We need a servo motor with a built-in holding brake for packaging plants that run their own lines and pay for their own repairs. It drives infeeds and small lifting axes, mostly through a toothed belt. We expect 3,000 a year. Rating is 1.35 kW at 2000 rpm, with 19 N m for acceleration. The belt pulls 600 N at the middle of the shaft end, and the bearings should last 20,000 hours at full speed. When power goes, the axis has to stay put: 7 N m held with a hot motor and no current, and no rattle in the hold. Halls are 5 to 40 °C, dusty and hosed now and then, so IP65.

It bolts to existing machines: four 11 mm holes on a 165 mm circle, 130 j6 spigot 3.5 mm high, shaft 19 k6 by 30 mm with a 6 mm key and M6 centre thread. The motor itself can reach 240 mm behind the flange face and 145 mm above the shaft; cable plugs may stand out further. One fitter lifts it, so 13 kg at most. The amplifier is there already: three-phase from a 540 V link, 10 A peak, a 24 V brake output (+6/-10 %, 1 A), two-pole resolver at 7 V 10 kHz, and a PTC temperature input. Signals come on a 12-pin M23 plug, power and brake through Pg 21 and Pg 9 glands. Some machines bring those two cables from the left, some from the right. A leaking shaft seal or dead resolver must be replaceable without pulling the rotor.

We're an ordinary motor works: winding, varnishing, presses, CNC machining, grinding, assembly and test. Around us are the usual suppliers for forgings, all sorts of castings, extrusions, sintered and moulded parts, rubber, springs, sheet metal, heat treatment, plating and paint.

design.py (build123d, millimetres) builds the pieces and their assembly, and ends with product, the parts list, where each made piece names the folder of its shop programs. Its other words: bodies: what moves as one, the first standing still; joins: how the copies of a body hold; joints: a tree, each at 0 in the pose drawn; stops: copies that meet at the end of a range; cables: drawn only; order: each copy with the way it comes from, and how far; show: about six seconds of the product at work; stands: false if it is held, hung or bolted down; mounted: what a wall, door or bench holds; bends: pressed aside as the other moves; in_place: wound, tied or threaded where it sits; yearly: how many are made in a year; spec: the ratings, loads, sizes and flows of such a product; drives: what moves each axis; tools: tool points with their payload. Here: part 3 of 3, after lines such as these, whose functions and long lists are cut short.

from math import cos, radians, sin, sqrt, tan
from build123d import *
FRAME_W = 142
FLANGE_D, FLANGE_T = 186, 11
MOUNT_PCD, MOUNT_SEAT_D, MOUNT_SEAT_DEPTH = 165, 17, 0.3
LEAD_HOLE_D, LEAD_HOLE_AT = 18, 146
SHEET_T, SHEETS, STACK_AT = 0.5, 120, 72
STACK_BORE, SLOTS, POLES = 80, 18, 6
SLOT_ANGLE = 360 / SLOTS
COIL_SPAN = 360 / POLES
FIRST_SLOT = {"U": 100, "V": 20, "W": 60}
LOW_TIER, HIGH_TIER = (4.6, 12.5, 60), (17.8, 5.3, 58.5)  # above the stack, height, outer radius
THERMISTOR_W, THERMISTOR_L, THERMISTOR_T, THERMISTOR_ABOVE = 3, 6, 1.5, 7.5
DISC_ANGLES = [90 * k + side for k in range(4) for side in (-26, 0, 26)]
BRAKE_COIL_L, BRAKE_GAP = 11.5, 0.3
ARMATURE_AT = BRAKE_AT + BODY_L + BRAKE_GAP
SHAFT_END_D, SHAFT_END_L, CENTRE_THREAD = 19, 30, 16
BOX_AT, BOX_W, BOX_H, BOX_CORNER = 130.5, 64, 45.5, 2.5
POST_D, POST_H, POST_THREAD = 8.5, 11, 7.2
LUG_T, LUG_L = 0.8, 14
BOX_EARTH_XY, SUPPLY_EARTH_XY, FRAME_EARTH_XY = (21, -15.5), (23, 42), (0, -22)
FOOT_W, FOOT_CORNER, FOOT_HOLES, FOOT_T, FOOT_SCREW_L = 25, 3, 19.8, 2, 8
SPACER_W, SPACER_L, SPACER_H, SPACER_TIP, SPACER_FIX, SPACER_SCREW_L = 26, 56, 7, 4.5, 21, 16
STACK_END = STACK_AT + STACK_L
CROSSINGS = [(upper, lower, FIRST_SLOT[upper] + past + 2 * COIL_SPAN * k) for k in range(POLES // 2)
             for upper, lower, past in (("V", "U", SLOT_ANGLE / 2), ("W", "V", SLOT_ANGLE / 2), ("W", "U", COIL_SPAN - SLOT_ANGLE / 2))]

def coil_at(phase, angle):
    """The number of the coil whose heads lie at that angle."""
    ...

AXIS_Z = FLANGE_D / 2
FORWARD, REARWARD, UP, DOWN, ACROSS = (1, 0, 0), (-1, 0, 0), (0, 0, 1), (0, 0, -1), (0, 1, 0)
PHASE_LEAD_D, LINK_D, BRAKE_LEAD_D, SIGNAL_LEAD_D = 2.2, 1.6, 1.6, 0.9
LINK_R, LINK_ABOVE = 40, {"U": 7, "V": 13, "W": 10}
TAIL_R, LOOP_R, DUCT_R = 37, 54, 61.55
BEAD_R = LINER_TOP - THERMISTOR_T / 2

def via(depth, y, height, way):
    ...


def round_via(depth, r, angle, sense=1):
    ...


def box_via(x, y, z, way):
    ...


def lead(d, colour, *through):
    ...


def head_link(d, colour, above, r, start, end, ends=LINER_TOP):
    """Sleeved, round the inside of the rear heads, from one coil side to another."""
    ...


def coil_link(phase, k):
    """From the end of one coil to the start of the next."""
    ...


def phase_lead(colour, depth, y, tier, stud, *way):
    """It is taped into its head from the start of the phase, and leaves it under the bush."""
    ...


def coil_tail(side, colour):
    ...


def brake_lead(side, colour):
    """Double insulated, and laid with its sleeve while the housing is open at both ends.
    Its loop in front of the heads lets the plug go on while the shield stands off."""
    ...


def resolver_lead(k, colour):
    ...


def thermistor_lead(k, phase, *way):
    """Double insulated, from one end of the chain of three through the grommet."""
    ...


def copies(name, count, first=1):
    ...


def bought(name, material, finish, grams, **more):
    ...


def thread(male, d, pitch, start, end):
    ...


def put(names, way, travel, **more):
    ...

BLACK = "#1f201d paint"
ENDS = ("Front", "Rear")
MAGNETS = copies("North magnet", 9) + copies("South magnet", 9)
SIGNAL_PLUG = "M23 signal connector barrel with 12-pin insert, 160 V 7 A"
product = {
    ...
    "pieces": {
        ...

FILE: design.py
        "Connector sleeve": bought(SIGNAL_PLUG, "brass", "#cfc49a brass", 13),
        "Connector insert": bought(SIGNAL_PLUG, "PBT-GF30 V0", "grey plastic", 4),
        "Connector screw": bought(f"cheese head screw ISO 1207 M2.5 x {FOOT_SCREW_L}", "steel", BLACK, 0.5,
                                  threads=[thread(True, 2.5, 0.45, (0, 0, 0), (0, 0, -FOOT_SCREW_L))]),
        "Spacer screw": bought(f"slotted pan head screw ISO 1580 M4 x {SPACER_SCREW_L}", "steel", BLACK, 2.1,
                               threads=[thread(True, 4, 0.7, (0, 0, 0), (0, 0, -SPACER_SCREW_L))]),
    },
    "bodies": {
        "frame": ["Housing-1"],
        "rotor": ["Shaft-1", "Rotor core-1", *MAGNETS, "Rotor band-1", "Output key-1", "Hub key-1", "Resolver key-1", "Circlip-1", *copies("Shim", 2),
                  "Front bearing inner ring-1", "Rear bearing inner ring-1", "Brake hub-1", "Brake spring-1", *copies("Hub screw", 3),
                  "Resolver rotor-1", "Resolver washer-1", "Resolver nut-1"],
        "armature": ["Brake armature-1", *copies("Armature screw", 3)],
    },
    "joins": [
        # The stack is TIG welded along its notches, and shrunk into the warmed housing.
        *[[f"Lamination-{k}", f"Lamination-{k + 1}", "weld"] for k in range(1, SHEETS)],
        *[[sheet, "Housing-1", "press"] for sheet in copies("Lamination", SHEETS)],
        *[[liner, "Lamination-1", "glue"] for liner in copies("Slot liner", SLOTS)],
        *[[f"Slot wedge-{k}", f"Slot liner-{k}", "glue"] for k in range(1, SLOTS + 1)],
        *[[f"Coil {phase}-{k + 1}", f"Slot liner-{round((first + COIL_SPAN * (2 * k + side)) / SLOT_ANGLE) % SLOTS + 1}", "glue"]
          for phase, first in FIRST_SLOT.items() for k in range(3) for side in (0, 1)],
        *[[f"{end} tape {phase}-{k}", f"Coil {phase}-{k}", "glue"] for end in ENDS for phase in FIRST_SLOT for k in (1, 2, 3)],
        *[[lacing, f"{end} tape {phase}-{coil_at(phase, angle)}", "tie"] for n, end in enumerate(ENDS)
          for lacing, (*phases, angle) in zip(copies("Lacing", len(CROSSINGS), 1 + n * len(CROSSINGS)), CROSSINGS) for phase in phases],
        # A bead lies on each phase; it trips 10 K under the insulation's limit, for its lag.
        *[[bead, f"Rear tape {phase}-1", "glue"] for bead, phase in zip(copies("Thermistor", 3), FIRST_SLOT)],
        ["Duct sleeve-1", "Housing-1", "glue"],  # neutral-curing (alkoxy) silicone adhesive for 180 C, which keeps its mouth up against the bore
        ["Rotor core-1", "Shaft-1", "press"],
        *[[magnet, "Rotor core-1", "glue"] for magnet in MAGNETS],
        *[["Rotor band-1", magnet, "glue"] for magnet in MAGNETS],
        *[[name, "Shaft-1", "press"] for name in ("Front bearing inner ring-1", "Rear bearing inner ring-1", "Output key-1", "Hub key-1", "Resolver key-1")],
        ["Circlip-1", "Shaft-1", "snap"],
        ["Grommet-1", "Rear shield-1", "snap"],
        ["Shaft seal-1", "Front shield-1", "press"],
        ["Entry cap-1", "Terminal box-1", "press"],
        # The brake body is bonded on its two round seats, under a clamp, so that it is gauged and fitted as one unit.
        ["Brake dowel-1", "Brake inner pole-1", "press"],
        ["Magnet carrier-1", "Brake inner pole-1", "glue"],
        ["Brake outer pole-1", "Magnet carrier-1", "glue"],
        ["Brake coil-1", "Brake outer pole-1", "glue"],
        ["Brake plug-1", "Brake socket-1", "snap"],
        ["Connector elbow-1", "Connector flange-1", "press"],
        ["Connector sleeve-1", "Connector barrel-1", "press"],
        ["Connector insert-1", "Connector sleeve-1", "press"],
        ["Rating plate-1", "Housing-1", "glue"],
        ["Warning label-1", "Housing-1", "glue"],
    ],
    "joints": [
        {"name": "shaft", "type": "hinge", "on": "frame", "moves": "rotor", "at": [0, 0, AXIS_Z], "axis": [1, 0, 0]},
        # Drawn released. Without current the magnets pull the armature onto the poles, against the flat spring.
        {"name": "brake", "type": "slide", "on": "rotor", "moves": "armature", "at": [-ARMATURE_AT, 0, AXIS_Z], "axis": [1, 0, 0], "range": [0, BRAKE_GAP]},
    ],
    "stops": [{"joint": "brake", "at": BRAKE_GAP, "between": ["Brake armature-1", "Brake outer pole-1"]},
              {"joint": "brake", "at": 0, "between": ["Brake armature-1", "Brake hub-1"]}],
    # The armature's screws clamp the spring tight to the armature; it is drawn flat, with their heads sunk in by its preload
    "bends": [["Brake spring-1", screw] for screw in copies("Armature screw", 3)],
    # 1350 W at 2000 rpm is 6.45 N m: a shear of 11 kPa on a bore of 80 by 60. 216 turns a phase give 2 N m an ampere
    # and 255 V at 2000 rpm; the peak torque needs 310 V there, of the 380 V that the link can give.
    "drives": [{"joint": "shaft", "by": ["Coil U-1", "North magnet-1"], "rated": 6.45, "peak": 19, "speed": 12000, "brake": True}],
    "tools": [{"on": "Shaft-1", "at": [SHAFT_END_L / 2, 0, AXIS_Z], "payload_kg": 60}],

    # Supply, all from the amplifier in its cabinet:
    #   400 V three-phase from a 540 V link, 3.2 A rated, 10 A peak: studs U, V, W, 1 mm2 leads, three coils a phase, in star
    #   24 V 0.75 A from the brake output, which the stop circuit opens: brake terminal, red lead plus, blue lead minus, plug and socket, brake coil
    #   7 V 10 kHz 50 mA from the resolver input: M23 connector, six leads for excitation, sine and cosine
    #   2.5 V from the temperature input: M23 connector, two leads, three thermistors in series
    #   protective earth: a screw of its own in the box, which a lead links to the housing
    "cables": [
        phase_lead("black", LEAD_HOLE_AT - 1.5, -6.3, LOW_TIER, 0, box_via(-13, -5.5, 12, UP)),
        phase_lead("brown", LEAD_HOLE_AT - 1.5, 6.3, LOW_TIER, 1, box_via(-7, 0, 7, (1, -1, -0.3)), box_via(1, -4, 17, (-0.1, 0.8, 1.4))),
        phase_lead("grey", LEAD_HOLE_AT + 6, 0, HIGH_TIER, 2, box_via(-18, -8, 12, (0.6, -0.8, 0.7)), box_via(0, -14, 20, FORWARD)),
        *[coil_link(phase, k) for phase in FIRST_SLOT for k in (0, 1)],
        # The star joins the ends of the three phases; their starts go to the studs.
        *[head_link(LINK_D, "cream", LINK_ABOVE["V"], LINK_R, FIRST_SLOT[a] - COIL_SPAN, FIRST_SLOT[b] - COIL_SPAN) for a, b in ("VW", "WU")],
        lead(PHASE_LEAD_D, "#7a9a22", via(BOX_AT, FRAME_EARTH_XY[1] + LUG_L, FRAME_W / 2 + 2.5, ACROSS), box_via(13, 7, 9, (0.8, 0.1, 0.5)),
             box_via(BOX_EARTH_XY[0], BOX_EARTH_XY[1] + LUG_L, POST_H + 2.5, (0, -1, 0))),
        brake_lead(1, "red"), brake_lead(-1, "blue"), coil_tail(1, "red"), coil_tail(-1, "blue"),
        *[resolver_lead(k, colour) for k, colour in enumerate(("red", "black", "yellow", "blue", "green", "orange"))],
        *[head_link(SIGNAL_LEAD_D, "white", THERMISTOR_ABOVE, BEAD_R, FIRST_SLOT[a], FIRST_SLOT[b], BEAD_R) for a, b in ("VW", "WU")],
        thermistor_lead(0, "U"),
        thermistor_lead(1, "V", *[round_via(STACK_END + THERMISTOR_ABOVE, TAIL_R - 1, angle) for angle in (45, 75, 105)]),
    ],
    "order": [
        {"put": ["Housing-1"]},
        {"group": "stator", "steps": [
            {"put": ["Lamination-1"]},
            *[put(sheet, REARWARD, 5) for sheet in copies("Lamination", SHEETS - 1, 2)],
            put(copies("Slot liner", SLOTS), REARWARD, 70),
            *[{"put": copies(f"Coil {phase}", 3), "in_place": "wound"} for phase in FIRST_SLOT],
            put(copies("Slot wedge", SLOTS), REARWARD, 95),
            *[{"put": copies(f"Front tape {phase}", 3) + copies(f"Rear tape {phase}", 3), "in_place": "wound"} for phase in FIRST_SLOT],
            put(copies("Thermistor", 3), REARWARD, 25),
            {"put": copies("Lacing", 2 * len(CROSSINGS)), "in_place": "tied"}]},
        put("@stator", REARWARD, 125),
        put("Duct sleeve-1", FORWARD, 115),
        put("Lead bush-1", UP, 15),
        {"group": "rotor", "steps": [
            {"put": ["Shaft-1"]},
            put("Rotor core-1", FORWARD, 170),
            *[put(copies("North magnet", 3, first) + copies("South magnet", 3, first), FORWARD, 70) for first in (7, 4, 1)],
            {"put": ["Rotor band-1"], "in_place": "wound"},
            put("Hub key-1", UP, 15),
            {"group": "brake hub", "steps": [
                {"put": ["Brake hub-1"]},
                put("Brake spring-1", FORWARD, 40),
                put(copies("Hub screw", 3), FORWARD, 40),
                put("Brake armature-1", FORWARD, 40),
                put(copies("Armature screw", 3), REARWARD, 15)]},
            put("@brake hub", FORWARD, 100),
            put("Shim-1", FORWARD, 60),
            put(["Rear bearing inner ring-1", "Rear bearing outer ring-1"], REARWARD, 50),
            put("Resolver key-1", UP, 10),
            {"group": "brake body", "steps": [
                {"put": ["Brake inner pole-1"]},
                put("Brake dowel-1", FORWARD, 20),
                put("Magnet carrier-1", REARWARD, 30),
                put(copies("Brake magnet", len(DISC_ANGLES)), REARWARD, 30),
                put("Brake outer pole-1", REARWARD, 30),
                put("Brake coil-1", REARWARD, 20),
                put("Brake socket-1", DOWN, 10),
                put("Socket screw-1", DOWN, 15)]},
            put("@brake body", FORWARD, 90),
            put(["Front bearing inner ring-1", "Front bearing outer ring-1"], FORWARD, 60),
            put("Shim-2", FORWARD, 45),
            put("Circlip-1", FORWARD, 45),
            {"group": "front shield", "steps": [
                {"put": ["Front shield-1"]},
                put("Front O-ring-1", REARWARD, 10)]},
            put("@front shield", FORWARD, 65),
            put("Shaft seal-1", FORWARD, 45),
            put(copies("Face washer", 4), FORWARD, 15),
            put(copies("Face screw", 4), FORWARD, 50),
            put("Brake plug-1", ACROSS, 35)]},
        put("@rotor", FORWARD, 185),
        put(copies("Front screw", 4), FORWARD, 45),
        {"group": "rear shield", "steps": [
            {"put": ["Rear shield-1"]},
            put("Grommet-1", FORWARD, 20),
            put("Wave spring-1", FORWARD, 25),
            put("Rear O-ring-1", FORWARD, 10)]},
        put("@rear shield", REARWARD, 55),
        put(copies("Spring washer", 4), REARWARD, 40),
        put(copies("Rear screw", 4), REARWARD, 60),
        put(["Resolver stator-1", "Resolver rotor-1"], REARWARD, 30),
        put("Resolver washer-1", REARWARD, 12),
        put("Resolver nut-1", REARWARD, 12),
        put(copies("Clamp washer", 3), REARWARD, 20),
        put(copies("Clamp lock washer", 3), REARWARD, 20),
        put(copies("Clamp screw", 3), REARWARD, 25),
        put("Spacer gasket-1", UP, 20),
        put("Connector spacer-1", UP, 20),
        put(copies("Spacer screw", 2), UP, 25),
        put("Connector gasket-1", UP, 20),
        put("Connector flange-1", UP, 20),
        put(copies("Connector screw", 4), UP, 20),
        put("Connector elbow-1", UP, 20),
        put(["Connector barrel-1", "Connector sleeve-1", "Connector insert-1"], REARWARD, 15),
        put("Cover gasket-1", REARWARD, 25),
        put("End cover-1", REARWARD, 25),
        put(copies("Cover screw", 4), REARWARD, 25),
        put("Box gasket-1", UP, 15),
        put("Terminal box-1", UP, 35),
        put(copies("Box screw", 4), UP, 55),
        put(["Terminal board-1", *copies("Terminal stud", 3)], UP, 40),
        put("Brake terminal-1", UP, 40),
        put(copies("Terminal screw", 3), UP, 45),
        put(copies("Earth lock washer", 3), UP, 50),
        put([*copies("Ring lug", 3), *copies("Earth lug", 2)], UP, 50),
        put(copies("Terminal washer", 4), UP, 50),
        put([*copies("Terminal nut", 3), *copies("Earth screw", 3)], UP, 55),
        put(["Entry cap-1", "Plug gasket-1"], ACROSS, 12),
        put("Blanking plug-1", ACROSS, 12),
        put("Lid gasket-1", UP, 10),
        put("Box lid-1", UP, 10),
        put(copies("Lid washer", 4), UP, 10),
        put(copies("Lid bolt", 4), UP, 25),
        put(["Rating plate-1", "Warning label-1", "Output key-1"], UP, 15),
    ],
    "show": [{"move": {"brake": BRAKE_GAP}, "seconds": 0.3}, {"move": {"brake": 0}, "seconds": 0.3}, {"move": {"shaft": 90}, "seconds": 0.6},
             {"move": {"shaft": 180}, "seconds": 0.6}, {"move": {"shaft": 1260}, "seconds": 2, "steady": True}, {"move": {"shaft": 0}, "seconds": 2},
             {"move": {"brake": BRAKE_GAP}, "seconds": 0.3}],
    "stands": False,
    "mounted": ["Front shield-1"],
    "spec": {
        "grams": 11500,
        "size": [244.5, FLANGE_D, 222],
        "volts": 400, "watts": 1350, "ip": 65,
        "mates": [["Front shield-1", f"PCD {MOUNT_PCD}"], ["Shaft-1", "M6"]],
        "loads": [{"on": "Shaft-1", "newtons": 600, "way": list(DOWN), "at": [SHAFT_END_L / 2, 0, AXIS_Z]}, {"joint": "shaft", "newton_metres": 19}],
    },
}
